Subject: dancing toy robot with lights

Hello,

We sell low-priced battery toys through supermarkets and market stalls, and we need a dancing toy robot with lights for children from three years. It should play tunes, light its eyes and hands, lift and drop its arms, and shuffle to the left and to the right on a hard floor. We expect to sell 100,000 a year. It is a cheap product, so cost decides wherever safety doesn't.

For our shelf box it must stay within 210 mm wide, 90 mm deep and 230 mm tall, with the arms in any position, and under 400 g with its cells. It runs at 4.5 V and about 2 W from ordinary AA cells (IEC LR6, up to 14.5 x 50.5 mm), which a parent changes with a household screwdriver.

The dance should keep 60 to 80 beats a minute. On each beat the arms should swing through at least 20 degrees and the toy should move at least 20 mm sideways. It should stand on a 10 degree slope, facing up or down it, with cells or without.

It must meet EN 71-1 and IEC 62115. Please allow for 110 N pressed down on the head, a 90 N pull along an arm, and 30 N on a foot, sideways or backward. Children will also grab a hand in mid dance and force it with 30 N. Nothing may break, and the toy must dance on afterwards without repair. No gap that opens and closes with the movement may admit a finger, so keep such gaps under 5 mm.

Our plant moulds, prints and assembles, and we buy from the usual toy suppliers: toolmakers, die casters, press shops, wire and spring makers, turned-part shops, board assemblers, and motor and fastener dealers.

Regards,
Product management

## Design

**What the dance and the child ask for**

Left is the robot's own. The movements are light: an arm of about 14 g with its centre 30 mm out needs 0.014 × 9.81 × 0.03 = 4 mN·m. A child is the heavy load. 30 N at the sole, 72 mm below the hip, is 2.2 N·m, far more than a toy motor can hold or should resist. So each limb needs a drive that yields and a stop that doesn't.

**1. One motor for four limbs**

A motor in each shoulder would free the arms from the legs. But a 130 motor is 25 mm long with 9.5 mm of shaft, and the shoulder barrels are 26.6 mm front to back. One 130 motor low in the belly drives a single crank instead. Reversing it changes the way the toy shuffles.

**2. Gearing to the beat**

The motor turns at 8,000 rpm with 1 mN·m. Four spur stages of module 0.6 (8:32, 10:30, 10:30, 10:32) give 115.2 to 1, or 69 rpm. Three stages would save a gear, but at 4.9 to 1 each their wheels grow from 19 to as much as 29 mm, and the gearbox with them.

At 90% a stage the crank gets 0.001 × 115.2 × 0.9⁴ = 0.076 N·m. Dancing takes an estimated 0.015. A sprung dog clutch with 35 degree ramps slips at about 0.09 N·m, so a held leg doesn't stall the motor.

**3. One crank, two movements**

- **Arms:** an eccentric of 4 mm throw lifts a slider, whose pegs move levers 17 mm from the shoulders. The swing is atan(6/17) + atan(2/17) = 26 degrees.
- **Legs:** a pin of 4.8 mm throw runs in the slots of both leg levers, 33.8 mm from each hip. The swing is 2 × asin(4.8/33.8) = 16 degrees, from 2 inward to 14.4 outward. The hips see the pin from opposite sides, so the legs run a fifth of a turn apart.

The slider is polypropylene, which doesn't swell between its rails. Crank and gears are acetal, which runs well on steel and plastic with little grease.

**4. Feet that take turns to hold**

Plain rubber feet would slide against each other and go nowhere in particular. Driven wheels would need a shaft through hip and ankle. Instead each foot has four free rollers of 8 mm and a 0.2 mm spring leaf lying on them. As a leg comes upright, a spur on its strut presses the leaf with about 1.3 N and the rollers drag. As it swings out, they run free. The more upright foot holds while the other rolls.

A second link, 7.5 mm beside the strut, makes a parallelogram that keeps the roller truck level while the boot tilts. The rollers' outer faces are 47 mm apart, which sets the stability fore and aft.

**5. Where a child's force goes**

- **Arm forced round:** springy jaws on the lever let go of the hub at about 40 mN·m. Four lugs stop the arm at 15 degrees, each with 30 × 51.5 / 7.9 / 4 = 49 N when the pull is at the tip of the hand. The next swing clicks the jaws home.
- **Arm pulled:** the pivot is a hollow post of 7.4 mm on the rear shell. Even without help from the front shell, 90 N bends it to about 13 MPa.
- **Foot pulled outward:** the crank gives way as the clutch slips, until at 14.6 degrees the heel of the leg's lever lands on the motor's sleeve with up to 100 N and relieves the crank pin.
- **Foot pushed inward:** at the dead point the crank pin takes 2,160 / 33.5 = 65 N, or about 33 MPa.
- **Foot pulled backward:** the frame is screwed to the torso under and over each hip, 13.2 mm apart, so one screw is pulled and the other's post is pressed, with about 160 N each.

**6. Three cells across the back**

4.5 V means three AA cells in series. In the boots they would lower the centre of mass, but their leads would flex at the hips on every beat. They lie across the back, at 15 mm pitch. The plus contacts stand behind ribs that a reversed cell's flat end can't pass. The door's necked screw stays with the door and goes into a steel nut, staked into the shell.

One board holds the sound chip, motor bridge, speaker transistor, polarity guard and resettable fuse. Supply, motor, speaker and lamps have four different plug series, so none fits another's socket. The hand leads pass through the hollow hubs, each pair clamped in a sleeve.

**How the pieces are made**

At 100,000 a year, moulds pay for themselves and bring the colour with them.

- **ABS, moulded:** shells, boots, trim and gearbox. Walls are mostly 1.4 mm, with about one degree of draft and joints on flat seams.
- **Polycarbonate, moulded:** opal eye lens and clear, faceted hand domes.
- **Nylon, moulded:** struts and links, which must bend before they break.
- **Nylon with 30% glass, moulded:** trucks, for the sake of their ankle pegs.
- **Acetal, polypropylene and TPE, moulded:** gears, crank and levers; slider; rollers.
- **Steel strip, stamped:** contacts and brake leaves.
- **Wire:** coil springs; shafts and axles knurled where they are pressed in.
- **FR4, etched and populated:** one main board, one eye board and two hand boards.
- **Bought:** motor, speaker, switch, connectors, wire sleeves, tapping screws, washer, door screw and nut.

**Order of assembly**

1. Press the gear pins into the frame. Fit motor, pinion, crank, shaft, gears and clutch, then close the cover.
2. Build the face into the front helmet and close the helmet round crown, ears and knobs.
3. Close each arm round its dome, lamp board and lever, and glue on the panels.
4. Load each truck with axles, leaf, strut and link, and close the boot round the leg.
5. Fit nut, contacts and switch to the rear shell, then screw in the gearbox.
6. Add slider, legs, retaining plate and board. Hang the arms on their pivots and seat the head.
7. Fit trim and speaker to the front shell, plug in the leads, put the shell on and drive its screws from behind.
8. Fit toe caps and soles, then cells and door.

Only the door is opened by the user. For repair, the torso and shoulder screws come out from behind.

**The brief, line by line**

- **Size:** met. 185 mm wide with both arms forced up to their stops, 79 deep, 207 tall; allowed are 210, 90 and 230.
- **Mass:** met on estimate. The planning figure is 289 g; a sum over the pieces gives about 350 g with alkaline cells, against a limit of 400. To be weighed.
- **4.5 V, about 2 W:** to be tested. 0.5 A is 2.25 W on fresh cells and 2 W once they sag to 4 V.
- **AA cells and screwdriver:** met. Cells of 14.5 × 50.5 mm have 15 mm of pitch and depth, and 54.3 mm of length with the spring; the door's screw has a cross recess.
- **Tunes and lights:** not shown yet. Speaker, boards and leads have their places, but the boards are drawn without lamps and chips, and the songs and the chip's program have to be written.
- **60 to 80 beats:** to be tested. It is 69 at the motor's rated point, but the dance loads the motor less than that, which speeds it up, and sagging cells slow it down. The motor's curve must show 6,900 to 9,200 rpm at the dance's 0.2 mN·m, on fresh and on sagging cells. If it runs faster, the board must slow it down; if slower, a faster motor is needed.
- **Arm swing of 20 degrees:** met, 26.
- **20 mm sideways a beat:** to be tested; about 24 expected on a hard floor.
- **10 degree slope:** to be tested. Estimates with play taken up are 11 degrees backward with alkaline cells, 10.4 with rechargeable ones, and 11.6 forward without cells. The margin is thin, so the redrawn feet must set the rollers' outer faces more than 47 mm apart.
- **110 N on the head:** to be tested. The ankle pegs are the tight spot: about 33 MPa if both share the load, but 49 if the strut's peg takes it alone, and ABS yields near 40. So the trucks are moulded in nylon with 30% glass, which carries about 100 MPa moist but costs more.
- **90 N along an arm:** to be tested. The pivot carries it, but the arm's own joint isn't worked out.
- **30 N on a foot:** to be tested. Backward, the strut is bent hardest just below the hip. Upper pockets as wide as the lower ones, 4.2 mm, would bring it to about 50 MPa there, close to what moist nylon carries. At 3 mm they leave two walls of 1.8 mm and 30 × 66 × 6 / (2 × 1.8 × 10²) = 33 MPa, level with the 32 or so at the lower ones.
- **30 N on a hand:** to be tested; the jaws reset themselves.
- **Moving gaps under 5 mm:** missed. The belly slots open to 4.2 mm and the gaps round the rollers stay below 5. But the sole's outer edge lifts from about 4 to 12 mm off the floor as the boot tilts, and its inner edge sinks from about 5.5 to 1 mm. So the sole must ride on the level truck, with a rim that overlaps the tilting boot; the toe cap, now screwed to the sole, must then tilt with the boot, and link and ankle pegs have to be worked out for 30 N on the foot. Between boot and belly, 7 mm or more is open at the boot's outer edge with the leg upright. Its inner edge moves from about 3 to 8 mm off the belly as the leg swings out, more than a taller boot can close. Boot top and belly must be redrawn as arcs about the hip, which keep the gap even; whether they find room is to be checked before tooling. Between cuff and torso the gap runs from about 1.5 to 17 mm as the arm swings; the jaws let go there at about 1 N, which limits the pinch but not the gap. A soft web across it would load those jaws, so we ask the buyer: may this gap stay if a test confirms the 1 N? The space between the boots changes too, but stays at about 18 mm or more, too wide to trap a finger.
- **EN 71-1 and IEC 62115:** to be tested; the gaps above stand against approval.
- **Low cost:** not costed. The guards make the trucks handed, which costs two more moulded shapes.
- **Also watch:** grease on the clutch lowers its slip to about 0.075 N·m, still five times what dancing takes.

**Next steps**

The model that follows doesn't have the redrawn feet, boot tops and belly yet, nor anything across the gaps at the cuffs, and its release waits for the tests still open above and for all four steps:

1. Redraw the feet and close the gaps round them.
2. Test the loads.
3. Settle the cuff gap with the buyer.
4. Add lamps and chips to the boards, and write the songs and the chip's program.

design.py (build123d, millimetres) builds the pieces and their assembly, and ends with product, the parts list, where each made piece names the folder of its shop programs. Its other words: bodies: what moves as one, the first standing still; joins: how the copies of a body hold; joints: a tree, each at 0 in the pose drawn; holds_by: the pair that keeps a setting, or hand, or load; stops: copies that meet at the end of a range; loops: pins that close a linkage; couples: gears, screws, belts and cables; rolls: how it runs on the floor; cables: drawn only; order: each copy with the way it comes from, and how far; show: about six seconds of the product at work; along: threaded on before the wire is fixed; bends: pressed aside as the other moves; yearly: how many are made in a year; spec: the ratings, loads, sizes and flows of such a product; turn: leaves its place by turning; drives: what moves each axis; tools: tool points with their payload. Part 1 of 4:

FILE: design.py
"""Dancing toy robot with lights. One motor swings both arms and both legs; left is the robot's own, at +x."""

import functools
from math import acos, atan2, ceil, cos, degrees, dist, floor, hypot, pi, radians, sin, sqrt, tan

from build123d import *


# Mouldings and their screws
WALL, RIB = 1.4, 1.2
DRAFT, PIN_DRAFT, TUBE_DRAFT = 1.0, 0.6, 1.3
PLAY, SKIN_GAP, LEAD = 0.2, 0.08, 0.4  # round moving pieces; under trim; lead-in chamfers
SCREW_D, PILOT_D, CLEAR_D, HEAD_ROOM_D = 2.3, 1.8, 2.5, 5.0
BOSS_D, WELL_D, WELL_FLOOR, SPIGOT = 5.0, 7.4, 1.5, 1.0
SEAT = SPIGOT + WELL_FLOOR  # from a joint to the head of its screw
LONG_SCREW, SHORT_SCREW = 8, 6

# Head, from the centre of the helmet; outlines are (x, z) of the left half
HEAD_Z, HEAD_R = 165.5, 40
FACE_R, FACE_BEVEL_Y = 38.8, -28
FACE_OUTLINE = [(8.5, 19.5), (15.5, 22), (34, 11), (34, 0), (31, -10.5), (25, -16.5), (22.5, -26), (12.5, -26.5), (8.5, -23)]
VISOR_R = FACE_R - WALL - SKIN_GAP
WINDOW = dict(top=14.7, brow=(10.3, 15.1), peak=(14.8, 18.2), corner=(27, 11.6), cheek=(25.6, 0.8), jaw=(19.5, -10), step=(9.3, -10.2), nose=(8.2, -8.2))
GLASS = dict(top=13.3, brow=(10.9, 13.7), peak=(14.8, 16.4), corner=(25.2, 10.8), cheek=(23.9, 1.3), jaw=(18.5, -8), step=(10.3, -8.3), nose=(9.2, -6.2))
VISOR_FLANGE = [(9.5, 16.3), (14.8, 19.6), (28.2, 12.4), (26.8, 0.3), (20.3, -11.3), (11.5, -11.8), (10.5, -21)]
MOUTH = [(8.7, -15.5), (7.2, -19)]
EYE_X, EYE_Z, EYE_D, EYE_BAND, EYE_SPLIT = 11, 4.5, 13.4, 2.5, 2.4
LENS_SIZE, EYE_BOARD_Y = (40, 18), -25
EYE_POSTS = [(0, 19.2), (0, -11.8)]
EYE_BOARD = [(4, 23), (20.5, 14), (20.5, -5), (4, -15.6)]
CROWN_OUTLINE = [(20, 46), (20, 31.5), (23.8, 27.4), (23.8, 25.8)]
CROWN_RIDGE = [(0, 41.2), (14.5, 39.6), (17.6, 37.2), (19.4, 33.6)]  # (x, radius about the x axis)
CROWN_RIB_X, CROWN_PANEL_Y, CROWN_STRAP = 9.5, 23.5, (14.6, 2.2, 38)  # a strap's x, width and length
CROWN_LIP = (22.4, 12.5)
EAR_OUTLINE = [(7, 17.6), (11.5, 11), (13, -1), (11, -15), (6, -25.4)]  # (y, z)
EAR_Z, EAR_PLATE_R, EAR_LAP = -2.5, 41.8, 1.4
EAR_STEPS = [(12.2, 36), (12, 42), (11.2, 42.2), (11, 44), (9.4, 44.4), (8.8, 45.6), (6.5, 46)]  # (radius, x)
EAR_STUD_Z, EAR_STUD_D = 4, 8
KNOB_ANGLE, KNOB_SEAT = 41, 36.2
KNOB_KEY, KNOB_KEY_TOP = (2, 15.8), 38.5
KNOB_STEPS = [(7, KNOB_SEAT), (6.9, 40.8), (5.6, 41.1), (5.4, 42.5), (4.4, 42.7), (4.2, 44.6), (2.8, 44.8), (2.5, 45.5)]  # (radius, height)
NECK_R, NECK_FLANGE_R, NECK_FLANGE_Z, NECK_KEY = 15, 17.3, -39.5, 3
HEAD_JOINT_Y = -10
HEAD_SCREWS = [(22, -20), tuple((KNOB_SEAT - WELL_D / 2 - 0.4) * f(radians(KNOB_ANGLE)) for f in (cos, sin))]

# Torso; rows are (z, middle, half width, depth, fullness)
HEM_Z, COLLAR_Z = 65.5, 132.2
CHEST_ROWS = [(HEM_Z, 0, 41.5, 31.5, 2.3), (78, 0, 41.3, 31.5, 2.3), (91, 0, 40.5, 31, 2.3), (103, 0, 39, 30, 2.3), (113, 0, 36.4, 28.6, 2.3),
              (121, 0, 32.8, 26.8, 2.25), (127, 0, 28.8, 25.2, 2.15), (COLLAR_Z, 0, 23.9, 23.7, 2)]
HEM_FOOT = (60.7, 0, 31, 21, 2.3)
BELLY_Z, BELLY_ACROSS_R, BELLY_DEPTH_R = 47.7, 53, 32.5
BELLY_PANEL = (22, 62, 54)  # half width, top, bottom
RECESS = 0.3
PLATE_OUTLINE = [(20.6, 111.7), (29.2, 93.2), (19.8, 81.3)]
PLATE_PROUD, PLATE_BEVEL, PLATE_SCREW, PLATE_BOSS_Y = 1.0, 0.6, (21, 100), -20.3
BELT_Z, BELT_WIDTH = 93.6, 3.4
GRILLE_WIDTH, GRILLE_Z, GRILLE_PITCH, GRILLE_SLOT, GRILLE_CUTS = 27.6, 119.6, 2, 0.7, (2.4, 1, 0.4, 0)  # what each slot is shorter by
DOT_Z, DOT_PITCH, DOT_D, DOT_RIM_D = 73.8, 12.6, 5.8, 7.8
SHELF_Z = HEAD_Z + NECK_FLANGE_Z + PLAY
TORSO_SCREWS = [(34, 96), (9, 55.3)]
LEG_SLOT_X = (21.8, 36)  # its inner end stops the leg; beside the link it opens to 4.2 at most, too little for a finger
SPEAKER_Z, SPEAKER_Y, SPEAKER_D = 109.5, -20.5, 27

# Shoulders and arms, from the shoulder's axis; the bell's sizes are (radius, height over the cuff)
SHOULDER_X, SHOULDER_Z, BARREL_R = 42.5, 118, 11.8
HUB_HALF, BARREL_ENDS, PIVOT_D, SLEEVE_D = 4.7, {-1: 11.8, 1: 14.8}, 7.4, 10.4
BLEND_AT, BLEND_D = (-6.5, -2.8), 16.8  # where a barrel runs into the chest
PIVOT_TIP_Y = -4
DISC_FACE = [(10.9, 0), (10.7, 0.5), (8.8, 1.8), (5.8, 1.8), (4, 0.5)]  # (radius, height over the barrel)
DISC_DOME = 2
CUFF, ARM_TILT = (27.3, -28), 21.5
BELL = [(18.8, 0), (16, 13.2), (8.4, 26), (0, 30)]
BEAD_R, BEAD = 18.4, 1.6
UPPER_ARM, UPPER_ARM_SIZE, UPPER_ARM_LEAN = (13.5, -2.7), (13.8, 8), 37
PANEL_OUTLINE = [(22, 2.5), (12, 6), (4.5, 8.2), (-3, 10.7), (-3.9, 20), (2.8, 22.4), (9, 25.7), (22, 25.7)]
PANEL_SLOTS, PANEL_SLOT_WIDTH, PANEL_T = [((6.3, 10.3), (6.7, 15.5), (6.1, 20.5)), ((2.5, 11.6), (2.7, 15.5), (2.3, 19.1))], 2.1, 1.0
PANEL_PEGS = [(10.8, 9.5), (-1, 14.5)]
STUD_AT, STUD_D, STUD_LEAN = (15.1, 14.8), 12.6, 25
DOME_RIM_R, DOME_DEPTH, DOME_FLANGE_R, DOME_FACETS = 15.5, 13.2, 16.8, 12
DOME_FOOT, DOME_RINGS = 2, (70, 54, 38, 22, 7)  # rings of facets, in degrees from the pole
DOME_R = (DOME_RIM_R ** 2 + (DOME_DEPTH - DOME_FOOT) ** 2) / (2 * (DOME_DEPTH - DOME_FOOT))
DOME_SEAT, HAND_BOARD_T = -0.4, 1.0
ARM_SCREW, ARM_JOINT_Y, ARM_PEGS = (-9, 12.5), -2, [(13, 6)]
WIRE_SLEEVE_AT, WIRE_SLEEVE_WALL, WIRE_SLEEVE_LENGTH, WIRE_Y = (11.5, -4), 0.4, 5, 1
LAMP_WIRE_D, POWER_WIRE_D, WIRE_GRIP = 0.8, 1.1, 1.3  # 30 and 26 AWG; the gap that squeezes a sleeved pair of 1.6
HAND_BOARD_KEY = (3, 1.2)  # width and depth of the notches that keep the board from turning
LEVER_Y, LEVER_HOLDER_X, LEVER_PEG_D = (-3.3, -1.3), 7.7, 3
JAW_T, JAW_NOSE, JAW_FLANK, JAW_NOSE_AT, JAW_MOUTH = 1.45, 0.4, 30, 70, 8  # the jaws click out at about 40 mN m, and home from 7 degrees off
STOP_ANGLE, STOP_LUG, STOP_LUG_T = 15, (6, 9.8), 4.6  # overtravel of an arm either way; radii and width of its four lugs

# Legs
HIP_X, HIP_Z, LEG_Y, LEG_DEPTH = 28, 76, -4, 10
STRUT_X, LINK_X, LINK_DEPTH = (22.8, 29.4), (30, 32.2), 6
ANKLE_Z, LINK_SPACING = 20, 7.5
HIP_POST_D, LINK_POST_D, LINK_PEG_D = 5, 3.6, 4.2
HIP_STOP, HIP_GUARD_R, HIP_GUARD_ARC = 14.6, 20.7, (12, 33)  # the outward stop; the guard that closes the belly's slot behind the strut
LEG_LEVER_T, LEG_LEVER_GAP, LEG_LEVER_WIDTH, HIP_BOSS_D = 2.2, 0.15, 12, 8.4
STRUT_PEG_Z, STRUT_PEG_D = (33, 41), 3.4
FORK_Z = (33.6, 44)
ROLLER_D, ROLLER_BORE, ROLLER_WIDTH, ROLLER_SPACING = 8, 1.9, 5, 12
AXLE_LENGTH, AXLE_BODY_D, AXLE_BORE, AXLE_BOSS = 52, 2.4, 2.2, 0.3
TRUCK_Y, CHEEK_T, TRUCK_FOOT_Z = (-22, 26), 2.2, 2  # long enough to stand at 10 degrees, with cells or without
INNER_GUARD, OUTER_GUARD, GUARD_T = (18.4, -35, -21.5), (24, 41.5, 62), 1.8  # radius about the ankle and degrees from straight down
LEAF_WIDTH, LEAF_HALF, LEAF_T, LEAF_TAB, LEAF_BEND, LEAF_BEND_R = 15, (TRUCK_Y[1] - TRUCK_Y[0]) / 2 - 2 * PLAY, 0.2, (5, 2.2), 4, 5
LEAF_PILOT_D, LEAF_PILOT_Y = 2, -14
LEAF_FREE, SPUR_X, SPUR_D = 7, 4.75, 3  # degrees more when free: 0.9 N/mm, 1.3 N under the upright leg's spur, none at full swing

# Boots, from the floor under their seam; rows are (z, middle, half length, fullness)
BOOT_X, SOLE_Z, WELT_Z = 32, 4, 14
RIM_Z = WELT_Z - 0.15
BOOT_SIDE = [(WELT_Z - 2, 5, 31, 3.2), (22, 4.2, 29.5, 3), (31, 3, 26.2, 2.6), (40, 2.1, 20.3, 2.3), (48, 1.4, 15, 2.2), (57, 1, 9.8, 2.2)]
BOOT_WIDTHS = {1: (21.1, 20.9, 19.4, 16.4, 12, 6), -1: (21.1, 22.4, 22.6, 20.3, 15.6, 8)}  # outer half, inner half
BOOT_TOP_Z, BOOT_TOP_SLOPE, BOOT_TOP_R = 52.3, 20, 1.2
TOE_Y, TOE_R, TOE_TOP, TOE_ROUND, TOE_BACK = -18, 19.3, 29.5, 12, -11
TOE_SCREW_Y, TOE_FOOT_Z = -29, 10.5
HOOD_EDGE = [(-15.5, WELT_Z), (-20.5, 31)]
TONGUE_WIDTH, TONGUE_LINE, TONGUE_R, TONGUE_EDGE_R = 19.5, [(-26.6, 30.6), (-14.6, 47.9)], 34, 0.8
ANKLE_DISC, ANKLE_DISC_TILT = (19.9, 2, 29), 12
ANKLE_DISC_STEPS = [(9.1, 0), (9, 1.1), (7.6, 1.3), (7.3, 2.8), (6.6, 3.4), (5, 3.4), (4.6, 3)]  # (radius, height)
BOOT_VENTS = {1: ((2, 29), (14, 18.3), 44), -1: ((2, 8), (21.4, 26), 34)}  # centre (y, z), radii, half angle
BOOT_SCREWS = [(-14, 35), (17.5, 34)]
SOLE_HALF, HEEL_Y, HEEL_R = 21, 36, 18
BUMPER = [(10.6, 16.8), (13.2, 11.6), (SOLE_HALF - 1.8, RIM_Z)]  # (x, z)
RIM_NOTCH = (3.5, 1.8)  # length and depth, in front of the hood's foot
SOLE_SCREW, SOLE_SCREW_FLOOR, SOLE_WINDOW = (3.2, 32.2), 1.3, 15.8
LEDGE, LEDGE_Z, SHUT_OFF = 1, RIM_Z - 1, 3  # a ledge inside each flank of the sole, and the draft of the window under it
HEEL_CORING, WELT_TAB_X, WELT_TAB_Y = (7.4, 31.9), SOLE_HALF - RIB - LEDGE - PLAY / 2, (-10, -1)
WELT_TAB_DEPTH, WELT_TAB_BARB = 2.6, 0.9  # the tabs snap under the ledges and hold the sole's toe end up
SOLE_BEVEL_X, SOLE_BEVEL = 17.3, 14  # keeps the edge off the floor as the boot tilts

# Battery bay for three AA cells (IEC LR6, 14.5 x 50.5 at most)
CELL_D, CELL_LENGTH, CELL_PITCH, BAY_Z = 14.3, 50.3, 15, 94.1
BAY_HALF_X, BAY_HALF_Z, BAY_FLOOR_Y, BACK_Y = 28.0, 22.8, 19.2, 35.6
CELL_Y = BAY_FLOOR_Y + 7.3
PACK_OUTLINE = [(25, 126.2), (29.5, 117.5), (29.5, 66.6)]
DOOR_SCREW_Z, DOOR_TAB_X, DOOR_TAB_WIDTH = 121, 13, 7
DOOR_SCREW_D, DOOR_SCREW_LENGTH, DOOR_THREAD, DOOR_NECK_D, DOOR_HOLE_D = 2.5, 8, 3, 1.8, 2.1  # captive: its thread is wider than the door's hole (IEC 62115)
DOOR_HEAD, DOOR_SEAT_Y, NUT_Y, NUT_FLATS, NUT_T = (5, 2.1), 33.5, 28.6, 5, 2
NUT_LIP_X, NUT_LIP_T, NUT_LIP_WIDTH = (1.6, NUT_FLATS / 2 + RIB), 0.8, 4  # staked over the nut, against the screwdriver's push
NUT_BOSS_Y = NUT_Y - NUT_T - NUT_LIP_T
CONTACT_X, CONTACT_T, CONTACT_WIDTH, CONTACT_HEIGHT = 27.4, 0.3, 13.4, 14.6
CONTACT_RIB_X, CONTACT_RIB_T = CONTACT_X - 0.6, 0.9  # the shortest plus pole of an LR6, 1 long, reaches its pip between the ribs
PIP_D, PIP_HEIGHT, BARB, BARB_AT = 2.6, 0.5, (0.25, 1.5), 3  # a barb's height and length
CELL_SPRING_D, CELL_SPRING_WIRE, CELL_SPRING_COILS, CELL_SPRING_FREE = 4.7, 0.45, 4, 8.5  # 4.6 N on the shortest cell, 6.4 N on the longest
CELL_SPRING_FITTED, CELL_WAYS = 2 * CONTACT_X - PIP_HEIGHT - CELL_LENGTH, (-1, 1, -1)  # the way each plus pole points
TAG_WIDTH, TAG_LENGTH, TAG_HOLE_D, TAG_HOLE_IN, CONTACT_PILOT_D = 2.6, 5, 1.2, 1.4, 1.5
SWITCH_AT, SWITCH_Y, SWITCH_HOLES, SWITCH_TRAVEL, SWITCH_PITCH = (-13.8, 121.6), 29.3, 15, 3, 3  # SS-12F15 slide switch

# Drive: 130 motor, four stages of module 0.6, dog clutch, crank
MOTOR_Z, CRANK_Z, MOTOR_D, MOTOR_FLATS, MOTOR_LENGTH, MOTOR_NOSE_D, MOTOR_TAG_X = 70, 95, 20, 15, 25, 6, 4.5
MOTOR_SLEEVE_R, MOTOR_SLEEVE_Z = 11.5, (61.1, 79.6)  # its roof is the legs' outward stop
FRAME_Y, COVER_Y = (1.8, 3.4), (15.8, 17.2)
MODULE, PRESSURE_ANGLE, SHIFT, MESH_PLAY = 0.6, 20, 0.3, 0.05
# Shift, addendum, dedendum and thinning in modules: 0.1 of backlash, 0.2 at the tips, and a contact ratio of 1.15 with all play taken up
TEETH = {"pinion": (SHIFT, 1.25, 1.1, 0), "wheel": (-SHIFT, 0.85, 1.5, 0.13)}
STAGES = [(8, 32), (10, 30), (10, 30), (10, 32)]
GEAR_BEARINGS = (10, 102)  # directions from the motor to the first gear, and on to the second
WHEEL_T, GEAR_Y, OUTPUT_Y, OUTPUT_T, GEAR_FLOAT = 2, (4, 6.5, 9), 12, 3, 0.15
GEAR_LENGTHS, PINION_Y, MOTOR_SHAFT = (5, 6, 6), 3.7, 9.5
PINION_LENGTH = FRAME_Y[0] + MOTOR_SHAFT - PINION_Y  # pressed on until it is flush with the shaft's end
GATE_R, OUTPUT_GATE_R, ROLLER_GATE_R, GATE_DIMPLE = 5.5, 7.1, 2.4, (2.4, 0.6)  # gates lie sunk, outside the thrust faces
SHAFT_D, RUN_BORE, SHAFT_Y, GEAR_PIN_Y, GEAR_PIN_LENGTH = 2, 2.1, (-0.5, 16.6), (0.3, 2.5, 5), 12  # all shafts bottom in blind bores
SHAFT_CHAMFER, PINION_BORE, GEAR_PIN_SEAT = 0.3, 1.96, 1.97
CRANK_SHAFT_D, CRANK_RUN_BORE, CRANK_PRESS_BORE = 3, 3.1, 2.92
DOG_D, DOG_T, DOG_TEETH, DOG_TOOTH, DOG_RAMP, DOG_Y, JOURNAL_D, JOURNAL_BORE = 10, 1.3, 6, 0.6, 35, 14, 6, 6.12
WASHER_BORE, WASHER_D, WASHER_T = 3.2, 9, 0.8  # ISO 7093
SPRING_Y, SPRING_D, SPRING_WIRE, SPRING_COILS, SPRING_FREE = (4.4, OUTPUT_Y), 4.5, 0.6, 5, 10.7  # 14 N fitted, 16.5 N as the wheel rides over the dog
LEG_THROW, CRANK_PIN_D, ARM_THROW, ECCENTRIC_D = 4.8, 4.2, 4, 17
SLIDER_Y, SLIDER_HALF, SLIDER_PEG = (-0.9, 1.5), 15.4, (25.5, 116)
SLIDER_TAIL, RAIL_Z = (3.2, 78.8), (75, 109)  # width and foot of its two tails, which keep 26 of it between the rails
FRAME_OUTLINE = [(17, 110.5), (30, 106.5), (29, 96), (29.8, 91), (38.3, 80.5), (38.3, 67), (31, 65.6), (18.5, 60.2)]
COVER_OUTLINE = [(-19.8, 65.5), (-10, 60.4), (18.3, 60.4), (25.3, 68.5), (25.3, 94), (23.4, 102), (17.5, 107), (-6.5, 107), (-12.4, 100), (-19.8, 73)]
COVER_SCREWS, COVER_DOWELS, DOWEL_D, DOWEL_LENGTH = [(-16.6, 69.5), (22.2, 84)], [(-12.8, 87.5), (-3, 63.4)], 2.2, 4
FRAME_SCREWS, KEEPER_POST, FRAME_RIB = [(33.8, 70), (30, 83.2), (27, 103.6)], (18.3, 104.5), 4  # the first two stand under and over a hip
KEEPER_Y, MOTOR_HOOK_Z, MOTOR_HOOK_T = LEG_Y - LEG_DEPTH / 2 - PLAY, (-2.8, 4.2), 1.6
KEEPER_OUTLINE = [(13.5, 112), (23.5, 107), (37.2, 80), (37.2, 72), (11, 58.6)]
BOARD_SIZE, BOARD_Z, BOARD_Y, BOARD_T, BOARD_SCREW = (50, 22), 90, -14, 1.2, (21.3, 83)
# Two-pin plugs of four series, so that none fits another's socket: pitch, the socket's width, depth and height, mated height
PLUG_SERIES = {"Power": (2.5, 7.5, 3.8, 6, 8.1), "Motor": (2, 5.9, 4.5, 6, 8), "Speaker": (1.5, 4.5, 3.5, 4.5, 5.6), "Lamp": (1.25, 4.25, 3.2, 4.2, 5.7)}
SOCKET_WALL, SOCKET_FLOOR = 0.45, 1.2
MOTOR_RPM, MOTOR_TORQUE, STAGE_EFFICIENCY, CLUTCH_TORQUE = 8000, 0.001, 0.9, 0.09  # torques in N m; dancing takes about 0.015 at the crank

X, Y, Z = Vector(1, 0, 0), Vector(0, 1, 0), Vector(0, 0, 1)
LEAN, PIN_LEAN = tan(radians(DRAFT)), tan(radians(PIN_DRAFT))


# ---------------------------------------------------------------- shared features

def facing(y):
    """Sketch plane at y that looks forward: a positive extrusion runs to the front."""
    return Plane.XZ.offset(-y)


def both_sides(half):
    """A whole outline from its left half."""
    return [*half, *((-x, z) for x, z in reversed(half))]


def pairs(*spots):
    return [(side * x, z) for x, z in spots for side in (1, -1)]


def swung(x, z, angle):
    """A place (x, z) turned about the origin, as the left leg turns when it swings out."""
    return x * cos(radians(angle)) - z * sin(radians(angle)), x * sin(radians(angle)) + z * cos(radians(angle))


def spots(*places):
    """Places (x, z) for features that run fore and aft."""
    return Locations(*[(x, 0, z) for x, z in places])


class Post(BasePartObject):
    """A drafted post or core pin along an axis: d across at its tip, wider toward its root; lead chamfers the tip."""

    draft = PIN_DRAFT

    def __init__(self, d, tip, root, along=Y, mode=Mode.ADD, lead=0.0):
        length = abs(root - tip)
        post = Solid.make_cone(d / 2, d / 2 + length * tan(radians(self.draft)), length, Plane(along * tip, z_dir=along * (root - tip)))
        if lead:
            post = post.chamfer(lead, None, post.faces().sort_by_distance(along * tip)[0].edges())
        super().__init__(post, mode=mode)


class LeadIn(BasePartObject):
    """The chamfer at the mouth of a bore that runs from there toward `bottom`."""

    def __init__(self, d, mouth, bottom, along=Y, size=LEAD, mode=Mode.SUBTRACT):
        super().__init__(Solid.make_cone(d / 2 + size, d / 2 - 0.1, size + 0.1, Plane(along * mouth, z_dir=along * (bottom - mouth))), mode=mode)


class Tube(Post):
    """The outside or the bore of a screw well or ring, which takes more draft."""

    draft = TUBE_DRAFT


class Pilot(Post):
    """The cored hole that a tapping screw cuts its thread in."""

    def __init__(self, mouth, bottom, along=Y, d=PILOT_D):
        super().__init__(d - abs(bottom - mouth) * PIN_LEAN, bottom, mouth, along, Mode.SUBTRACT)


class Pin(BasePartObject):
    """A plain round peg or hole along an axis."""

    def __init__(self, d, start, end, along=Y, mode=Mode.ADD):
        super().__init__(Solid.make_cylinder(d / 2, abs(end - start), Plane(along * start, z_dir=along * (end - start))), mode=mode)


class Blade(BasePartObject):
    """A drafted rib or slot along Y: wide (x) by high (z) at its tip, larger toward its root; lead chamfers the tip."""

    def __init__(self, wide, high, tip, root, rotation=(0, 0, 0), mode=Mode.ADD, lead=0.0):
        grow = 2 * abs(root - tip) * PIN_LEAN
        ends = [facing(y) * Wire.make_rect(wide + more, high + more) for y, more in ((tip, 0), (root, grow))]
        blade = Solid.make_loft(ends, ruled=True)
        if lead:
            blade = blade.chamfer(lead, None, blade.faces().sort_by_distance(Y * tip)[0].edges())
        super().__init__(blade, rotation, mode=mode)


class Web(Blade):
    """A rib along Y that stands between two places (x, z)."""

    def __init__(self, start, end, tip, root, thick=RIB, mode=Mode.ADD):
        (x0, z0), (x1, z1) = start, end
        with spots(((x0 + x1) / 2, (z0 + z1) / 2)):
            super().__init__(dist(start, end), thick, tip, root, (0, -degrees(atan2(z1 - z0, x1 - x0)), 0), mode)


class Slab(BasePartObject):
    """A box between two values on each axis."""

    def __init__(self, xs=(-150, 150), ys=(-150, 150), zs=(-150, 250), mode=Mode.ADD):
        low, high = (Vector(*map(end, (xs, ys, zs))) for end in (min, max))
        super().__init__(Solid.make_box(*(high - low), Plane(low)), mode=mode)


def ball(radius):
    """A sphere whose seam lies behind and below, clear of all trim."""
    return Solid.make_sphere(radius, Plane((0, 0, 0), x_dir=(0, 1, -1), z_dir=(-1, 1, 1)))


def turned(profile, plane=Plane.XZ, arc=360):
    """A body of revolution about the plane's y axis, from corners (radius, height)."""
    with BuildPart() as body:
        with BuildSketch(plane):
            Polygon((0, profile[0][1]), *profile, (0, profile[-1][1]), align=None)
        revolve(axis=Axis(plane.origin, plane.y_dir), revolution_arc=arc)
    return body.part


def half_body(rows, along, out, inset=0.0, past=0.0, ruled=False):
    """Half of a lofted skin on the side `out` of its seam; inset gives a surface inside it, past carries that over the seam."""
    sections = []
    for k, (z, middle, half, deep, full) in enumerate(rows):
        below, above = rows[max(k - 1, 0)], rows[min(k + 1, len(rows) - 1)]
        half, deep = (size - inset * hypot(1, (above[i] - below[i]) / (above[0] - below[0])) for i, size in ((2, half), (3, deep)))
        points = []
        for step in range(17):
            c, s = cos(step * pi / 16), abs(sin(step * pi / 16))
            reach = (abs(c) ** full + s ** full) ** (-1 / full)
            points.append(along * (middle + (half - LEAN * deep * reach * s) * reach * c) + out * (deep * reach * s) + Z * z)
        ways = [(out * way - along * LEAN) * (deep * pi / 16) for way in (1, -1)]
        corners = [points[-1], *([points[-1] - out * past, points[0] - out * past] if past else []), points[0]]
        curve = Edge.make_spline(points, ways, parameters=list(range(17)), scale=False)
        sections.append(Wire([curve, *(Edge.make_line(a, b) for a, b in zip(corners, corners[1:]))]))
    return Solid.make_loft(sections, ruled=ruled)


def screw_well(joint, root, along=Y):
    """The hollows of a screw well: a seat for the other half's post, the screw's hole, and room for its head."""
    way = 1 if root > joint else -1
    with BuildPart() as hollow:
        Pin(BOSS_D + PLAY, joint - way, joint + way * SPIGOT, along)
        LeadIn(BOSS_D + PLAY, joint, root, along, 0.3, Mode.ADD)
        Pin(CLEAR_D, joint, joint + way * SEAT, along)
        Tube(HEAD_ROOM_D, joint + way * SEAT, root, along)
    return hollow.part


# ---------------------------------------------------------------- head

def face_cone(apex_y, grow=0.0):
    """The facets that bevel the face into the helmet."""
    apex, far, ring = Vector(0, apex_y, 0), Vector(0, -200, 0), []
    for x, z in both_sides(FACE_OUTLINE):
        x, z = (v * (1 + grow / hypot(x, z)) for v in (x, z))
        ring.append(apex + (Vector(x, -sqrt(HEAD_R ** 2 - x * x - z * z), z) - apex) * 1.6)
    return Solid(Shell([Face(Wire.make_polygon([tip, a, b])) for a, b in zip(ring, ring[1:] + ring[:1]) for tip in (apex, far)])).fix()


def visor_outline(marks, shrink=0.0):
    with BuildSketch() as outline:
        with BuildLine():
            flip = lambda name: (-marks[name][0], marks[name][1])
            ThreePointArc(flip("brow"), (0, marks["top"]), marks["brow"])
            Polyline(*(marks[name] for name in ("brow", "peak", "corner")))
            ThreePointArc(*(marks[name] for name in ("corner", "cheek", "jaw")))
            Polyline(*(marks[name] for name in ("jaw", "step", "nose")), *map(flip, ("nose", "step", "jaw")))
            ThreePointArc(*map(flip, ("jaw", "cheek", "corner")))
            Polyline(*map(flip, ("corner", "peak", "brow")))
        make_face()
        if shrink:
            offset(amount=-shrink, kind=Kind.INTERSECTION)
    return outline.sketch


def mouth_outline(grow=0.0):
    (top_x, top_z), (low_x, low_z) = MOUTH
    with BuildSketch() as outline:
        with BuildLine():
            SagittaArc((-top_x, top_z), (top_x, top_z), -0.4)
            Line((top_x, top_z), (low_x, low_z))
            SagittaArc((low_x, low_z), (-low_x, low_z), 0.4)
            Line((-low_x, low_z), (-top_x, top_z))
        make_face()
        offset(amount=0.3 + grow)
    return outline.sketch


def eye_arcs(grow=0.0):
    with BuildSketch() as arcs:
        with Locations((EYE_X, EYE_Z), (-EYE_X, EYE_Z)):
            Circle(EYE_D / 2 + grow)
            Circle(EYE_D / 2 - EYE_BAND - grow, mode=Mode.SUBTRACT)
            Rectangle(EYE_D + 2, EYE_SPLIT - 2 * grow, mode=Mode.SUBTRACT)
    return arcs.sketch


@functools.cache
def crown_window(grow=0.0):
    with BuildPart() as window:
        with BuildSketch(facing(0)) as outline:
            Polygon(*both_sides(CROWN_OUTLINE)[::-1], align=None)
            fillet(outline.vertices().group_by(Axis.Y)[0], 1.5)
            offset(amount=grow + 0.2, kind=Kind.INTERSECTION)
        extrude(amount=HEAD_R, taper=PIN_DRAFT)
        mirror(about=Plane.XZ)
    return window.part


@functools.cache
def ear_window(grow=0.0):
    with BuildPart() as window:
        with BuildSketch(Plane.YZ.offset(22)) as outline:
            Polygon(*both_sides(EAR_OUTLINE)[::-1], align=None)
            fillet(outline.vertices(), 3)
            offset(amount=grow + 0.25, kind=Kind.INTERSECTION)
        extrude(amount=22, taper=DRAFT)
    return window.part


def knob_place(side):
    return Location((0, 0, 0), (0, side * (90 - KNOB_ANGLE), 0))


def helmet_notches():
    """What the ears and knobs take out of the helmet's rim."""
    with BuildPart() as knob:
        Pin(2 * KNOB_STEPS[0][0] + PLAY, KNOB_SEAT + 0.4, HEAD_R + 2, Z)
        Slab(*[(-size / 2 - 0.05, size / 2 + 0.05) for size in KNOB_KEY], (KNOB_SEAT + 0.4, KNOB_KEY_TOP + 0.05))
    ear = ear_window(0.1) - ball(HEAD_R - 2 * WALL)
    return [ear, ear.rotate(Axis.Z, 180), knob_place(1) * knob.part, knob_place(-1) * knob.part]


def helmet_body(side, inset=0.0):
    """Half of the ball with its neck, and on the outside the flange that the torso holds."""
    radius, neck, foot = HEAD_R - inset, NECK_R - inset, NECK_FLANGE_Z - WALL - inset
    throat = (neck, -sqrt(radius ** 2 - neck ** 2))
    flange = [(neck, foot)] if inset else [(neck, NECK_FLANGE_Z), (NECK_FLANGE_R, NECK_FLANGE_Z - 0.2), (NECK_FLANGE_R, foot + 0.2), (neck - 0.4, foot - 0.1)]
    with BuildPart() as body:
        with BuildSketch(Plane.XZ):
            with BuildLine():
                ThreePointArc((0, radius), (radius, 0), throat)
                Polyline(throat, *flange, (0, flange[-1][1]), (0, radius))
            make_face()
        revolve(axis=Axis((0, 0, 0), Z * side), revolution_arc=180)
    return body.part


def helmet_shell(side):
    """One half of the helmet with its screw posts (front, -1) or wells (rear, 1), and the stops behind the ears."""
    tip = HEAD_JOINT_Y + (SPIGOT if side < 0 else 0)
    with BuildPart() as shell:
        add(helmet_body(side))
        with BuildPart(mode=Mode.SUBTRACT):
            add(helmet_body(side, WALL))
            if side < 0:
                with BuildPart(mode=Mode.SUBTRACT):
                    add(face_cone(FACE_BEVEL_Y + 8, 1.2))
                    add(ball(FACE_R - WALL), mode=Mode.SUBTRACT)
                with spots(*EYE_POSTS):
                    Post(BOSS_D - 0.3, EYE_BOARD_Y, -HEAD_R, mode=Mode.SUBTRACT)
            with spots(*pairs(*HEAD_SCREWS)):
                Tube(BOSS_D if side < 0 else WELL_D, tip, side * HEAD_R, mode=Mode.SUBTRACT)
            with spots(*pairs((ear_stop_x() - 1.7, EAR_Z))):
                Blade(3, RIB, side * 8, side * HEAD_R, mode=Mode.SUBTRACT)
        if side > 0:
            with spots(*pairs(*HEAD_SCREWS)):
                Tube(WELL_D, tip, 1)
        add([crown_window(0.1), *helmet_notches()], mode=Mode.SUBTRACT)
    return shell.part


def ear_stop_x():
    return sqrt((HEAD_R - 2 * WALL) ** 2 - (EAR_OUTLINE[2][0] + EAR_LAP) ** 2)


@functools.cache
def make_helmet_front():
    with BuildPart() as helmet:
        add(helmet_shell(-1))
        with BuildPart(mode=Mode.SUBTRACT):  # the sunken face
            add(face_cone(FACE_BEVEL_Y))
            add(ball(FACE_R), mode=Mode.SUBTRACT)
        with BuildSketch(facing(-20)):
            add(visor_outline(WINDOW))
            add(mouth_outline(0.1))
        extrude(amount=HEAD_R - 19, mode=Mode.SUBTRACT)
        with spots(*pairs(*HEAD_SCREWS)):
            Pilot(HEAD_JOINT_Y + SPIGOT, HEAD_JOINT_Y - 10)
        with spots(*EYE_POSTS):
            Pilot(EYE_BOARD_Y, EYE_BOARD_Y - 8)
    return helmet.part


@functools.cache
def make_helmet_rear():
    with BuildPart() as helmet:
        add(helmet_shell(1))
        with spots((0, NECK_FLANGE_Z + 0.6)):  # key that keeps the head looking ahead
            Blade(NECK_KEY, 1.6, NECK_FLANGE_R - 0.3, NECK_R - 0.6)
        with spots(*pairs(*HEAD_SCREWS)):
            add(screw_well(HEAD_JOINT_Y, HEAD_R), mode=Mode.SUBTRACT)
    return helmet.part


def crown_ridge(inset=0.0, lift=0.0):
    (_, top), shoulder, bend, foot = [(x - inset * x / 20, r - inset + lift) for x, r in CROWN_RIDGE]
    flip = lambda p: (-p[0], p[1])
    with BuildPart() as ridge:
        with BuildSketch(Plane.XY):
            with BuildLine():
                ThreePointArc(flip(shoulder), (0, top), shoulder)
                for turn in (tuple, flip):
                    ThreePointArc(turn(shoulder), turn(bend), turn(foot))
                Polyline(foot, (foot[0], 0), (-foot[0], 0), flip(foot))
            make_face()
        revolve(axis=Axis.X, revolution_arc=180)
    return ridge.part


def crown_room():
    with BuildPart() as room:
        add(crown_ridge(WALL + 0.3))
        Slab(xs=(-15, 15), mode=Mode.INTERSECT)
        add(ball(HEAD_R - 2 * WALL))
    return room.part


@functools.cache
def make_crown():
    with BuildPart() as crown:
        add([ball(HEAD_R + 0.4), crown_ridge()])
        with BuildPart():  # bead round the middle panel
            with BuildSketch(Plane.XY.offset(25)):
                RectangleRounded(2 * CROWN_RIB_X + 1, 2 * CROWN_PANEL_Y + 1, 3)
                RectangleRounded(2 * CROWN_RIB_X - 1, 2 * CROWN_PANEL_Y - 1, 2, mode=Mode.SUBTRACT)
            extrude(amount=20)
            add(crown_ridge(lift=0.5), mode=Mode.INTERSECT)
        with BuildPart():  # a strap on each shoulder
            with BuildSketch(Plane.XY.offset(25)):
                with Locations(*pairs((CROWN_STRAP[0], 0))):
                    RectangleRounded(*CROWN_STRAP[1:], 0.8)
            extrude(amount=20)
            add(crown_ridge(lift=0.6), mode=Mode.INTERSECT)
        add(crown_window(), mode=Mode.INTERSECT)
        with BuildPart():  # lips that lie under the helmet's rim
            Slab((-CROWN_LIP[0], CROWN_LIP[0]), (-CROWN_LIP[1], CROWN_LIP[1]), (CROWN_OUTLINE[-1][1] + 1, 45))
            add(ball(HEAD_R - WALL - SKIN_GAP), mode=Mode.INTERSECT)
        for side in (1, -1):
            Slab((side * CROWN_LIP[0], side * HEAD_R), (-CROWN_LIP[1], CROWN_LIP[1]), mode=Mode.SUBTRACT)
        add(crown_room(), mode=Mode.SUBTRACT)
    return crown.part


def ear_room():
    with BuildPart() as room:
        add(ball(HEAD_R - 2 * WALL))
        with BuildPart():
            add(ball(EAR_PLATE_R - 1.8))
            add(ear_window(-WALL), mode=Mode.INTERSECT)
        with Locations((0, 0, EAR_Z)):
            add(turned([(r - WALL, x - WALL) for r, x in (EAR_STEPS[0], EAR_STEPS[3], EAR_STEPS[-1])], Plane((0, 0, 0), x_dir=Z, z_dir=Y)))
    return room.part


@functools.cache
def make_ear():
    axial = Plane((0, 0, 0), x_dir=Z, z_dir=Y)
    with BuildPart() as ear:
        add(ball(EAR_PLATE_R))
        with BuildPart(mode=Mode.SUBTRACT):  # ribbing on the upper plate
            with BuildSketch(Plane.YZ.offset(30)):
                with Locations((0, 13)), GridLocations(16, 2, 2, 4):
                    Rectangle(9, 1)
            extrude(amount=15)
            add(ball(EAR_PLATE_R - RECESS), mode=Mode.SUBTRACT)
        add(ear_window(), mode=Mode.INTERSECT)
        with BuildPart():  # flange inside the helmet
            add(ball(HEAD_R - WALL - SKIN_GAP))
            add(ear_window(EAR_LAP), mode=Mode.INTERSECT)
            Slab(zs=(EAR_OUTLINE[0][1] + 0.6, HEAD_R), mode=Mode.SUBTRACT)
        with Locations((0, 0, EAR_Z)):
            add(turned(EAR_STEPS, axial))
        with Locations((0, 0, EAR_STUD_Z)):
            add(turned([(EAR_STUD_D / 2 + 1, 41), (EAR_STUD_D / 2 + 0.8, 44.7), (EAR_STUD_D / 2 - 0.4, 45.2), (EAR_STUD_D / 2 - 1.2, 46.3)], axial))
        add(ear_room(), mode=Mode.SUBTRACT)
    return ear.part


def knob_room():
    return turned([(KNOB_STEPS[0][0] - 1.3, KNOB_SEAT - 1), (KNOB_STEPS[1][0] - 1.3, 39.8), (3.2, 42), (2.8, 43.6)])


@functools.cache
def make_knob():
    with BuildPart() as knob:
        add(turned(KNOB_STEPS))
        with BuildSketch(Plane.XY.offset(KNOB_SEAT)):  # two lugs inside the helmet, each with a key
            RectangleRounded(5, 2 * KNOB_STEPS[0][0] + 3.6, 1)
        extrude(amount=1.1)
        Slab(*[(-size / 2, size / 2) for size in KNOB_KEY], (KNOB_SEAT, KNOB_KEY_TOP))
        with BuildSketch(Plane.XY.offset(KNOB_STEPS[4][1] + 0.3)):  # flutes
            with PolarLocations(KNOB_STEPS[4][0] + 0.3, 8):
                Circle(0.8)
        extrude(amount=3, mode=Mode.SUBTRACT)
        add(knob_room(), mode=Mode.SUBTRACT)
    return knob.part


@functools.cache
def make_visor():
    """Visor and mouth in one black moulding, joined behind the face."""
    with BuildPart() as visor:
        with BuildSketch(facing(-15)):
            Polygon(*both_sides(VISOR_FLANGE)[::-1], align=None)
            with Locations(EYE_POSTS[1]):
                Circle(BOSS_D / 2 + 0.1, mode=Mode.SUBTRACT)
            add(eye_arcs(0.05), mode=Mode.SUBTRACT)
        extrude(amount=30)
        add(ball(VISOR_R), mode=Mode.INTERSECT)
        with BuildPart():
            with BuildSketch(facing(-15)):
                add(mouth_outline())
            extrude(amount=30)
            add(ball(FACE_R - 0.1), mode=Mode.INTERSECT)
        add(ball(VISOR_R - RIB), mode=Mode.SUBTRACT)
    return visor.part


@functools.cache
def make_bezel():
    with BuildPart() as bezel:
        with BuildSketch(facing(-15)):
            add(visor_outline(WINDOW, 0.06))
            add(visor_outline(GLASS), mode=Mode.SUBTRACT)
        extrude(amount=30)
        add(ball(FACE_R + 0.1), mode=Mode.INTERSECT)
        add(ball(VISOR_R + 0.04), mode=Mode.SUBTRACT)
    return bezel.part


@functools.cache
def make_eye_lens():
    """Milky light box: its four arcs fill the visor's slots, its rim stands on the eye board."""
    back = VISOR_R - RIB - 0.04
    with BuildPart() as lens:
        with BuildSketch(facing(EYE_BOARD_Y)):
            with Locations((0, EYE_Z)):
                RectangleRounded(*LENS_SIZE, 5)
        extrude(amount=14, taper=DRAFT)
        add(ball(back), mode=Mode.INTERSECT)
        with BuildPart():
            with BuildSketch(facing(EYE_BOARD_Y - 1)):
                add(eye_arcs(-0.03))
            extrude(amount=14)
            add(ball(VISOR_R), mode=Mode.INTERSECT)
        add(lens_room(), mode=Mode.SUBTRACT)
    return lens.part


def lens_room():
    with BuildPart() as room:
        with BuildSketch(facing(EYE_BOARD_Y)):
            with Locations((0, EYE_Z)):
                RectangleRounded(LENS_SIZE[0] - 2 * RIB, LENS_SIZE[1] - 2 * RIB, 5 - RIB)
        extrude(amount=14, taper=DRAFT)
        add(ball(VISOR_R - 2 * RIB), mode=Mode.INTERSECT)
    return room.part


@functools.cache
def make_eye_board():
    with BuildPart() as board:
        with BuildSketch():
            Polygon(*both_sides(EYE_BOARD)[::-1], align=None)
            with Locations(*EYE_POSTS):
                Circle(CLEAR_D / 2, mode=Mode.SUBTRACT)
        extrude(amount=BOARD_T)
    return board.part


# ---------------------------------------------------------------- torso

@functools.cache
def chest(side, inset=0.0, past=0.0):
    rows = [(HEM_Z + 0.7 * max(inset, 0), *CHEST_ROWS[0][1:]), *CHEST_ROWS[1:]]
    if past:
        rows.append((COLLAR_Z + 3, 0, CHEST_ROWS[-1][2] - 2.5, CHEST_ROWS[-1][3] - 1.2, 2))
    return half_body(rows, X, Y * side, inset, past)


@functools.cache
def belly(side, inset=0.0):
    axis_z, sweep = BELLY_Z + BELLY_DEPTH_R, BELLY_ACROSS_R - inset
    reach = 39.5 - inset
    rise = BELLY_Z + BELLY_ACROSS_R - sqrt(sweep ** 2 - reach ** 2)
    with BuildPart() as bowl:
        with BuildSketch(facing(0)):
            with BuildLine():
                ThreePointArc((-reach, rise), (0, BELLY_Z + inset), (reach, rise))
                Polyline((reach, rise), (reach, axis_z), (-reach, axis_z), (-reach, rise))
            make_face()
        revolve(axis=Axis((0, 0, axis_z), X * side), revolution_arc=90)
        Slab(zs=(0, HEM_Z - 0.3 + inset), mode=Mode.INTERSECT)
    return bowl.part


@functools.cache
def torso_body(side, inset=0.0):
    """Chest, the slope under its hem, and the belly; with inset, a room that is open at the seam and the collar."""
    upper = chest(side, inset, 1.0 if inset else 0.0)
    hem = upper.faces().sort_by(Axis.Z)[0].outer_wire()
    foot = half_body([(HEM_FOOT[0] + 1.2 * inset, *HEM_FOOT[1:]), (HEM_Z, *HEM_FOOT[1:])], X, Y * side, 0, 1.0 if inset else 0.0)
    with BuildPart() as body:
        add([upper, Solid.make_loft([foot.faces().sort_by(Axis.Z)[0].outer_wire(), hem], ruled=True)])
        add(belly(side, inset))
    return body.part


def shoulder_cup(side, inset=0.0):
    """Both shoulder barrels of one shell, each with the blend that ties it to the chest."""
    start = HUB_HALF + PLAY if not inset else 0
    with BuildPart() as cups:
        for hand in (1, -1):
            with spots((hand * SHOULDER_X, SHOULDER_Z)):
                Tube(2 * (BARREL_R - inset) - 0.3, side * (BARREL_ENDS[side] - inset), side * start)
            with spots((hand * (SHOULDER_X + BLEND_AT[0]), SHOULDER_Z + BLEND_AT[1])):
                Tube(BLEND_D - 2 * inset, side * (BARREL_ENDS[side] - 0.6 - inset), 0)
    return cups.part


def torso_notches():
    """What the arms and legs take out of the torso's rim."""
    with BuildPart() as notches:
        with spots(*pairs((SHOULDER_X, SHOULDER_Z))):
            for side in (1, -1):
                Post(2 * BARREL_R + 0.8, side * (HUB_HALF + PLAY), 0)
        with spots(*pairs((SHOULDER_X - BARREL_R, SHOULDER_Z + 3))):  # room for the levers
            for side in (1, -1):
                Blade(3, 2.6, side * (HUB_HALF - PLAY), 0)
        with spots(*pairs((sum(LEG_SLOT_X) / 2, HEM_Z - 6))):
            for side in (1, -1):
                Blade(LEG_SLOT_X[1] - LEG_SLOT_X[0], 18, LEG_Y + side * (LEG_DEPTH / 2 + 0.4), 0)
    return notches.part


def stop_lugs(side):
    """Two hollow lugs in each shoulder barrel, tied to its rim and its post. Their ends stand in windows of the arm's hub and take a hand's force."""
    inner, outer = STOP_LUG
    tip, step, root = (side * y for y in (PLAY - LEVER_Y[0], HUB_HALF + 2 * PLAY, BARREL_ENDS[side] - 1))
    with BuildPart() as lugs:
        for way in (1, -1):
            with spots(*pairs((SHOULDER_X, SHOULDER_Z + way * (inner + outer) / 2))):
                Blade(STOP_LUG_T, outer - inner, tip, root, lead=0.3)
            with spots(*pairs((SHOULDER_X, SHOULDER_Z + way * (outer + 0.3)))):
                Blade(STOP_LUG_T - 0.2, 1.6, step, root)
            with spots(*pairs((SHOULDER_X, SHOULDER_Z + way * (inner - 1.6)))):
                Blade(RIB, 4.2, step, root)
            with spots(*pairs((SHOULDER_X, SHOULDER_Z + way * (inner + outer) / 2))):
                Blade(STOP_LUG_T - 2 * RIB - 0.2, outer - inner - 2 * RIB, side * (BARREL_ENDS[side] - WALL), tip, mode=Mode.SUBTRACT)
    return lugs.part


def belt_groove(side):
    with BuildPart() as groove:
        with spots((0, BELT_Z)):
            Blade(100, BELT_WIDTH - 0.4, 0, side * 24.5)
        add(chest(side, RECESS, 1.0), mode=Mode.SUBTRACT)
    return groove.part


def neck_shelf(side):
    """The shelf that the head's flange is trapped under."""
    with BuildPart() as shelf:
        with spots((0, SHELF_Z + 0.85)):
            Blade(60, 1.3, 0, side * 28)
        Pin(2 * NECK_R + PLAY, SHELF_Z - 2, SHELF_Z + 4, Z, mode=Mode.SUBTRACT)
    return shelf.part


def plate_outline(grow=0.0):
    with BuildSketch() as outline:
        Polygon(*both_sides(PLATE_OUTLINE)[::-1], align=None)
        fillet(outline.vertices(), 1)
        if grow:
            offset(amount=grow)
    return outline.sketch


def dot_places():
    return [((k - 1.5) * DOT_PITCH, DOT_Z) for k in range(4)]


def chest_y(x, z):
    """Where the front of the chest lies, at a height between two rows."""
    low, high = next(pair for pair in zip(CHEST_ROWS, CHEST_ROWS[1:]) if pair[1][0] >= z)
    _, _, half, deep, full = (a + (b - a) * (z - low[0]) / (high[0] - low[0]) for a, b in zip(low, high))
    return -deep * (1 - (abs(x) / (half - LEAN * deep)) ** full) ** (1 / full)


def dot_seat(x, z):
    """A plane on the chest's surface, at one of the dots."""
    slope = (chest_y(x + 0.5, z) - chest_y(x - 0.5, z))
    return Plane((x, chest_y(x, z), z), x_dir=(1, slope, 0), z_dir=(slope, -1, 0))

@functools.cache
def make_torso_front():
    disc_y = -BARREL_ENDS[-1]
    with BuildPart() as shell:
        add([torso_body(-1), shoulder_cup(-1)])
        for x, z in pairs((SHOULDER_X, SHOULDER_Z)):  # shoulder discs
            add(turned([(DISC_FACE[0][0], -0.5), *DISC_FACE], Plane((x, disc_y, z), x_dir=X, z_dir=Z * -1)))
            crown = (DISC_FACE[-1][0] ** 2 + (DISC_DOME - 0.5) ** 2) / (2 * (DISC_DOME - 0.5))
            with BuildPart():
                with Locations((x, disc_y + crown - DISC_DOME, z)):
                    add(ball(crown))
                Slab(ys=(-30, disc_y), mode=Mode.INTERSECT)
        for x, z in dot_places():  # rims of the dots
            with BuildSketch(dot_seat(x, z).offset(-0.6)):
                Circle(DOT_RIM_D / 2 + 0.6)
            extrude(amount=1.2, taper=32)
        with BuildPart(mode=Mode.SUBTRACT):  # seat of the chest plate, and the panel round the grille
            with BuildSketch(facing(-18)):
                add(plate_outline(0.1))
                with Locations((0, GRILLE_Z + 3.3)):
                    RectangleRounded(GRILLE_WIDTH + 2, 10.8, 3.5)
            extrude(amount=20)
            add(chest(-1, RECESS, 1.0), mode=Mode.SUBTRACT)
        add(belt_groove(-1), mode=Mode.SUBTRACT)
        with BuildPart(mode=Mode.SUBTRACT):  # panel on the belly
            half, top, bottom = BELLY_PANEL
            with BuildSketch(facing(-5)):
                with BuildLine():
                    ThreePointArc((-half, top), (0, bottom), (half, top))
                    Line((half, top), (-half, top))
                make_face()
            extrude(amount=30)
            add(belly(-1, RECESS), mode=Mode.SUBTRACT)
        with BuildPart(mode=Mode.SUBTRACT):  # the room inside, less what stands in it
            add([torso_body(-1, WALL), shoulder_cup(-1, WALL)])
            add(neck_shelf(-1), mode=Mode.SUBTRACT)
            with spots(*pairs(*TORSO_SCREWS)):
                Post(BOSS_D, LEG_Y + SPIGOT, -35, mode=Mode.SUBTRACT)
            with spots(*pairs(PLATE_SCREW)):
                Tube(WELL_D, PLATE_BOSS_Y + RIB, -35, mode=Mode.SUBTRACT)
            with BuildPart(mode=Mode.SUBTRACT):  # the wall is thicker behind the grille
                with spots((0, GRILLE_Z + 2.6)):
                    Blade(GRILLE_WIDTH + 3.4, 9, -15, -35)
                add(chest(-1, WALL + 0.5, 1.0), mode=Mode.SUBTRACT)
            with BuildPart(mode=Mode.SUBTRACT):  # speaker ring, open under the grille
                with spots((0, SPEAKER_Z)):
                    Tube(SPEAKER_D + 2 * RIB + PLAY, SPEAKER_Y + 2, -35)
                    Tube(SPEAKER_D - 2, -35, SPEAKER_Y, mode=Mode.SUBTRACT)
                    Tube(SPEAKER_D + 0.1, SPEAKER_Y, 0, mode=Mode.SUBTRACT)
                with spots((0, GRILLE_Z + 3.6)):
                    Blade(40, 11, -35, 0, mode=Mode.SUBTRACT)
        add(torso_notches(), mode=Mode.SUBTRACT)
        add(stop_lugs(-1))
        with spots(*pairs((SHOULDER_X, SHOULDER_Z))):  # posts that enter the tips of the arms' pivots
            Post(BOSS_D, PIVOT_TIP_Y + SPIGOT, disc_y, lead=0.3)
            Pilot(PIVOT_TIP_Y + SPIGOT, disc_y + 1)
        with spots(*pairs(*TORSO_SCREWS)):
            Pilot(LEG_Y + SPIGOT, LEG_Y - 13)
        with spots(*pairs(PLATE_SCREW)):
            Post(BOSS_D, PLATE_BOSS_Y, -35, mode=Mode.SUBTRACT)
            Pin(CLEAR_D, PLATE_BOSS_Y, PLATE_BOSS_Y + 2, mode=Mode.SUBTRACT)
        with BuildSketch(facing(-20.5)):
            for k, cut in enumerate(GRILLE_CUTS):
                with Locations((0, GRILLE_Z + k * GRILLE_PITCH)):
                    SlotOverall(GRILLE_WIDTH - cut, GRILLE_SLOT)
        extrude(amount=10, mode=Mode.SUBTRACT)
        with spots(*dot_places()):
            Pin(DOT_D + PLAY, -24, -35, mode=Mode.SUBTRACT)
    return shell.part


def pack_body(inset=0.0):
    """The battery pack on the back."""
    with BuildPart() as pack:
        with BuildSketch(facing(8)) as outline:
            Polygon(*both_sides(PACK_OUTLINE)[::-1], align=None)
            fillet(outline.vertices(), 3)
            offset(amount=(BACK_Y - 8) * PIN_LEAN - inset)
        extrude(amount=8 - BACK_Y + inset, taper=PIN_DRAFT)
    return pack.part


def bay_body(grow=0.0):
    """The cell bay and the well of the door's ear; with grow, the ribs round them and the wall under them."""
    with BuildPart() as bay:
        with spots((0, BAY_Z)):
            Blade(2 * (BAY_HALF_X - 0.2 + grow * 2), 2 * (BAY_HALF_Z - 0.2 + grow), BAY_FLOOR_Y - grow * WALL / RIB, BACK_Y + 1)
        with BuildSketch(facing(BACK_Y + 1)):
            with Locations((0, DOOR_SCREW_Z - 4)):
                SlotCenterToCenter(8, WELL_D + 0.5 + 2 * grow, rotation=90)
        extrude(amount=4.4 + grow, taper=PIN_DRAFT)
    return bay.part


def bay_gaps():
    """Gaps in the bay's walls, where the door's tabs hook under the back and the solder tags pass the floor."""
    with BuildPart() as gaps:
        with spots(*pairs((DOOR_TAB_X, BAY_Z - BAY_HALF_Z - 1))):
            Blade(DOOR_TAB_WIDTH + 0.6, 2.4, BACK_Y - WALL, BAY_FLOOR_Y - 3)
        for hand in (1, -1):
            Slab((hand * (CONTACT_X - 1), hand * (CONTACT_X + CONTACT_T + 0.1)), (BAY_FLOOR_Y - 2, BAY_FLOOR_Y), (tag_z(hand) - 1.5, tag_z(hand) + 1.5))
    return gaps.part


def cell_z(k):
    return BAY_Z + (k - 1) * CELL_PITCH


def tag_z(hand):
    """The solder tag of the end contact: at the bottom on the left, at the top on the right."""
    return BAY_Z - hand * (CELL_PITCH + (CONTACT_WIDTH - TAG_WIDTH) / 2)


def nut_pocket():
    """The door's nut is pressed in from inside, and the screw draws it onto the floor of its pocket."""
    with BuildPart() as pocket:
        with BuildSketch(facing(NUT_Y)):
            with Locations((0, DOOR_SCREW_Z)):
                RegularPolygon((NUT_FLATS - 0.06) / 2, 6, major_radius=False, rotation=30)
        extrude(amount=NUT_T + 1)
        with spots((0, DOOR_SCREW_Z)):
            LeadIn(NUT_FLATS, NUT_BOSS_Y, NUT_Y, mode=Mode.ADD)
    return pocket.part


@functools.cache
def make_torso_rear():
    joint, door_y = HUB_HALF + PLAY, BACK_Y - WALL
    with BuildPart() as shell:
        add([torso_body(1), shoulder_cup(1)])
        add(belt_groove(1), mode=Mode.SUBTRACT)
        add(pack_body())
        with BuildPart(mode=Mode.SUBTRACT):  # the room inside, less what stands in it
            add([torso_body(1, WALL), shoulder_cup(1, WALL)])
            add(pack_body(WALL))
            add([neck_shelf(1), bay_body(RIB)], mode=Mode.SUBTRACT)
            with spots(*pairs(*TORSO_SCREWS)):
                Tube(WELL_D, LEG_Y, 35, mode=Mode.SUBTRACT)
            with spots(*pairs((SHOULDER_X, SHOULDER_Z))):
                Tube(PIVOT_D + 0.5, joint, BARREL_ENDS[1], mode=Mode.SUBTRACT)
            with spots(*pairs(*FRAME_SCREWS)):
                Post(BOSS_D - 0.3, FRAME_Y[1], BACK_Y, mode=Mode.SUBTRACT, lead=0.3)
            for under, over in zip(pairs(FRAME_SCREWS[0]), pairs(FRAME_SCREWS[1])):
                Web(under, over, FRAME_Y[1] + FRAME_RIB + 0.5, BACK_Y, mode=Mode.SUBTRACT)
            with spots((0, DOOR_SCREW_Z)):  # boss of the door's nut
                Blade(NUT_FLATS + 2 * RIB, 9.4, NUT_BOSS_Y, BACK_Y, mode=Mode.SUBTRACT)
            with spots(*switch_screws()):
                Post(BOSS_D - 0.8, SWITCH_Y, BACK_Y, mode=Mode.SUBTRACT)
        add(torso_notches(), mode=Mode.SUBTRACT)
        add(stop_lugs(1))
        with spots(*pairs(*TORSO_SCREWS)):
            Tube(WELL_D, LEG_Y, 1)
            add(screw_well(LEG_Y, 40), mode=Mode.SUBTRACT)
        with spots(*pairs((TORSO_SCREWS[0][0] + 2.6, TORSO_SCREWS[0][1]))):  # the upper wells open to the flank
            Blade(4, 4.2, 10.5, 40, mode=Mode.SUBTRACT)
        with spots(*pairs((SHOULDER_X, SHOULDER_Z))):  # pivots, which hold the arms while the chest goes on
            Post(PIVOT_D, PIVOT_TIP_Y, joint, lead=0.3)
            add(screw_well(PIVOT_TIP_Y, BARREL_ENDS[1] + 1), mode=Mode.SUBTRACT)
        with BuildPart(mode=Mode.SUBTRACT):  # the bay, less the ribs that hold cells and contacts
            add(bay_body())
            for hand in (1, -1):
                for z, high in ((-BAY_HALF_Z, 3.6), (BAY_HALF_Z, 3.6), (-hand * CELL_PITCH / 2, 3.4)):
                    with spots((hand * CONTACT_RIB_X, BAY_Z + z)):
                        Blade(CONTACT_RIB_T, high, door_y, BAY_FLOOR_Y - 1, mode=Mode.SUBTRACT)
                with spots(*[(hand * (CONTACT_X + 0.2), BAY_Z + z) for z in (-hand * CELL_PITCH / 2, CELL_PITCH * 1.5, CELL_PITCH * -1.5)]):
                    Blade(2.2, RIB, door_y, BAY_FLOOR_Y - 1, mode=Mode.SUBTRACT)
            with spots(*[(0, BAY_Z + side * CELL_PITCH / 2) for side in (1, -1)]):
                Blade(40, RIB, BAY_FLOOR_Y + 3.6, BAY_FLOOR_Y - 1, mode=Mode.SUBTRACT)
        add(bay_gaps(), mode=Mode.SUBTRACT)
        Slab((SWITCH_AT[0] - 2 - SWITCH_TRAVEL / 2, SWITCH_AT[0] + 2 + SWITCH_TRAVEL / 2), (door_y - 1, BACK_Y + 1), (SWITCH_AT[1] - 1.8, SWITCH_AT[1] + 1.8), mode=Mode.SUBTRACT)
        Slab((-NECK_KEY / 2 - 0.15, NECK_KEY / 2 + 0.15), (NECK_R - 1, NECK_FLANGE_R), (SHELF_Z - 1, SHELF_Z + 3), mode=Mode.SUBTRACT)
        with spots(*pairs(FRAME_SCREWS[0])):
            Pilot(FRAME_Y[1], BAY_FLOOR_Y - 3.5)
        with spots(*pairs(*FRAME_SCREWS[1:])):
            Pilot(FRAME_Y[1], BAY_FLOOR_Y - RIB)
        add(nut_pocket(), mode=Mode.SUBTRACT)
        with spots((0, DOOR_SCREW_Z)):  # two lips, heat-staked over the nut
            for side in (1, -1):
                Slab([side * x for x in NUT_LIP_X], (NUT_BOSS_Y, NUT_Y - NUT_T), (-NUT_LIP_WIDTH / 2, NUT_LIP_WIDTH / 2))
        with spots((0, DOOR_SCREW_Z)):  # room for the screw's thread to back out of the nut
            Post(DOOR_SCREW_D + 0.4, NUT_Y, BACK_Y, mode=Mode.SUBTRACT)
        with spots(*switch_screws()):
            Pilot(SWITCH_Y, BACK_Y - 1, d=1.6)
    return shell.part


def switch_screws():
    return [(SWITCH_AT[0] + side * SWITCH_HOLES / 2, SWITCH_AT[1]) for side in (1, -1)]
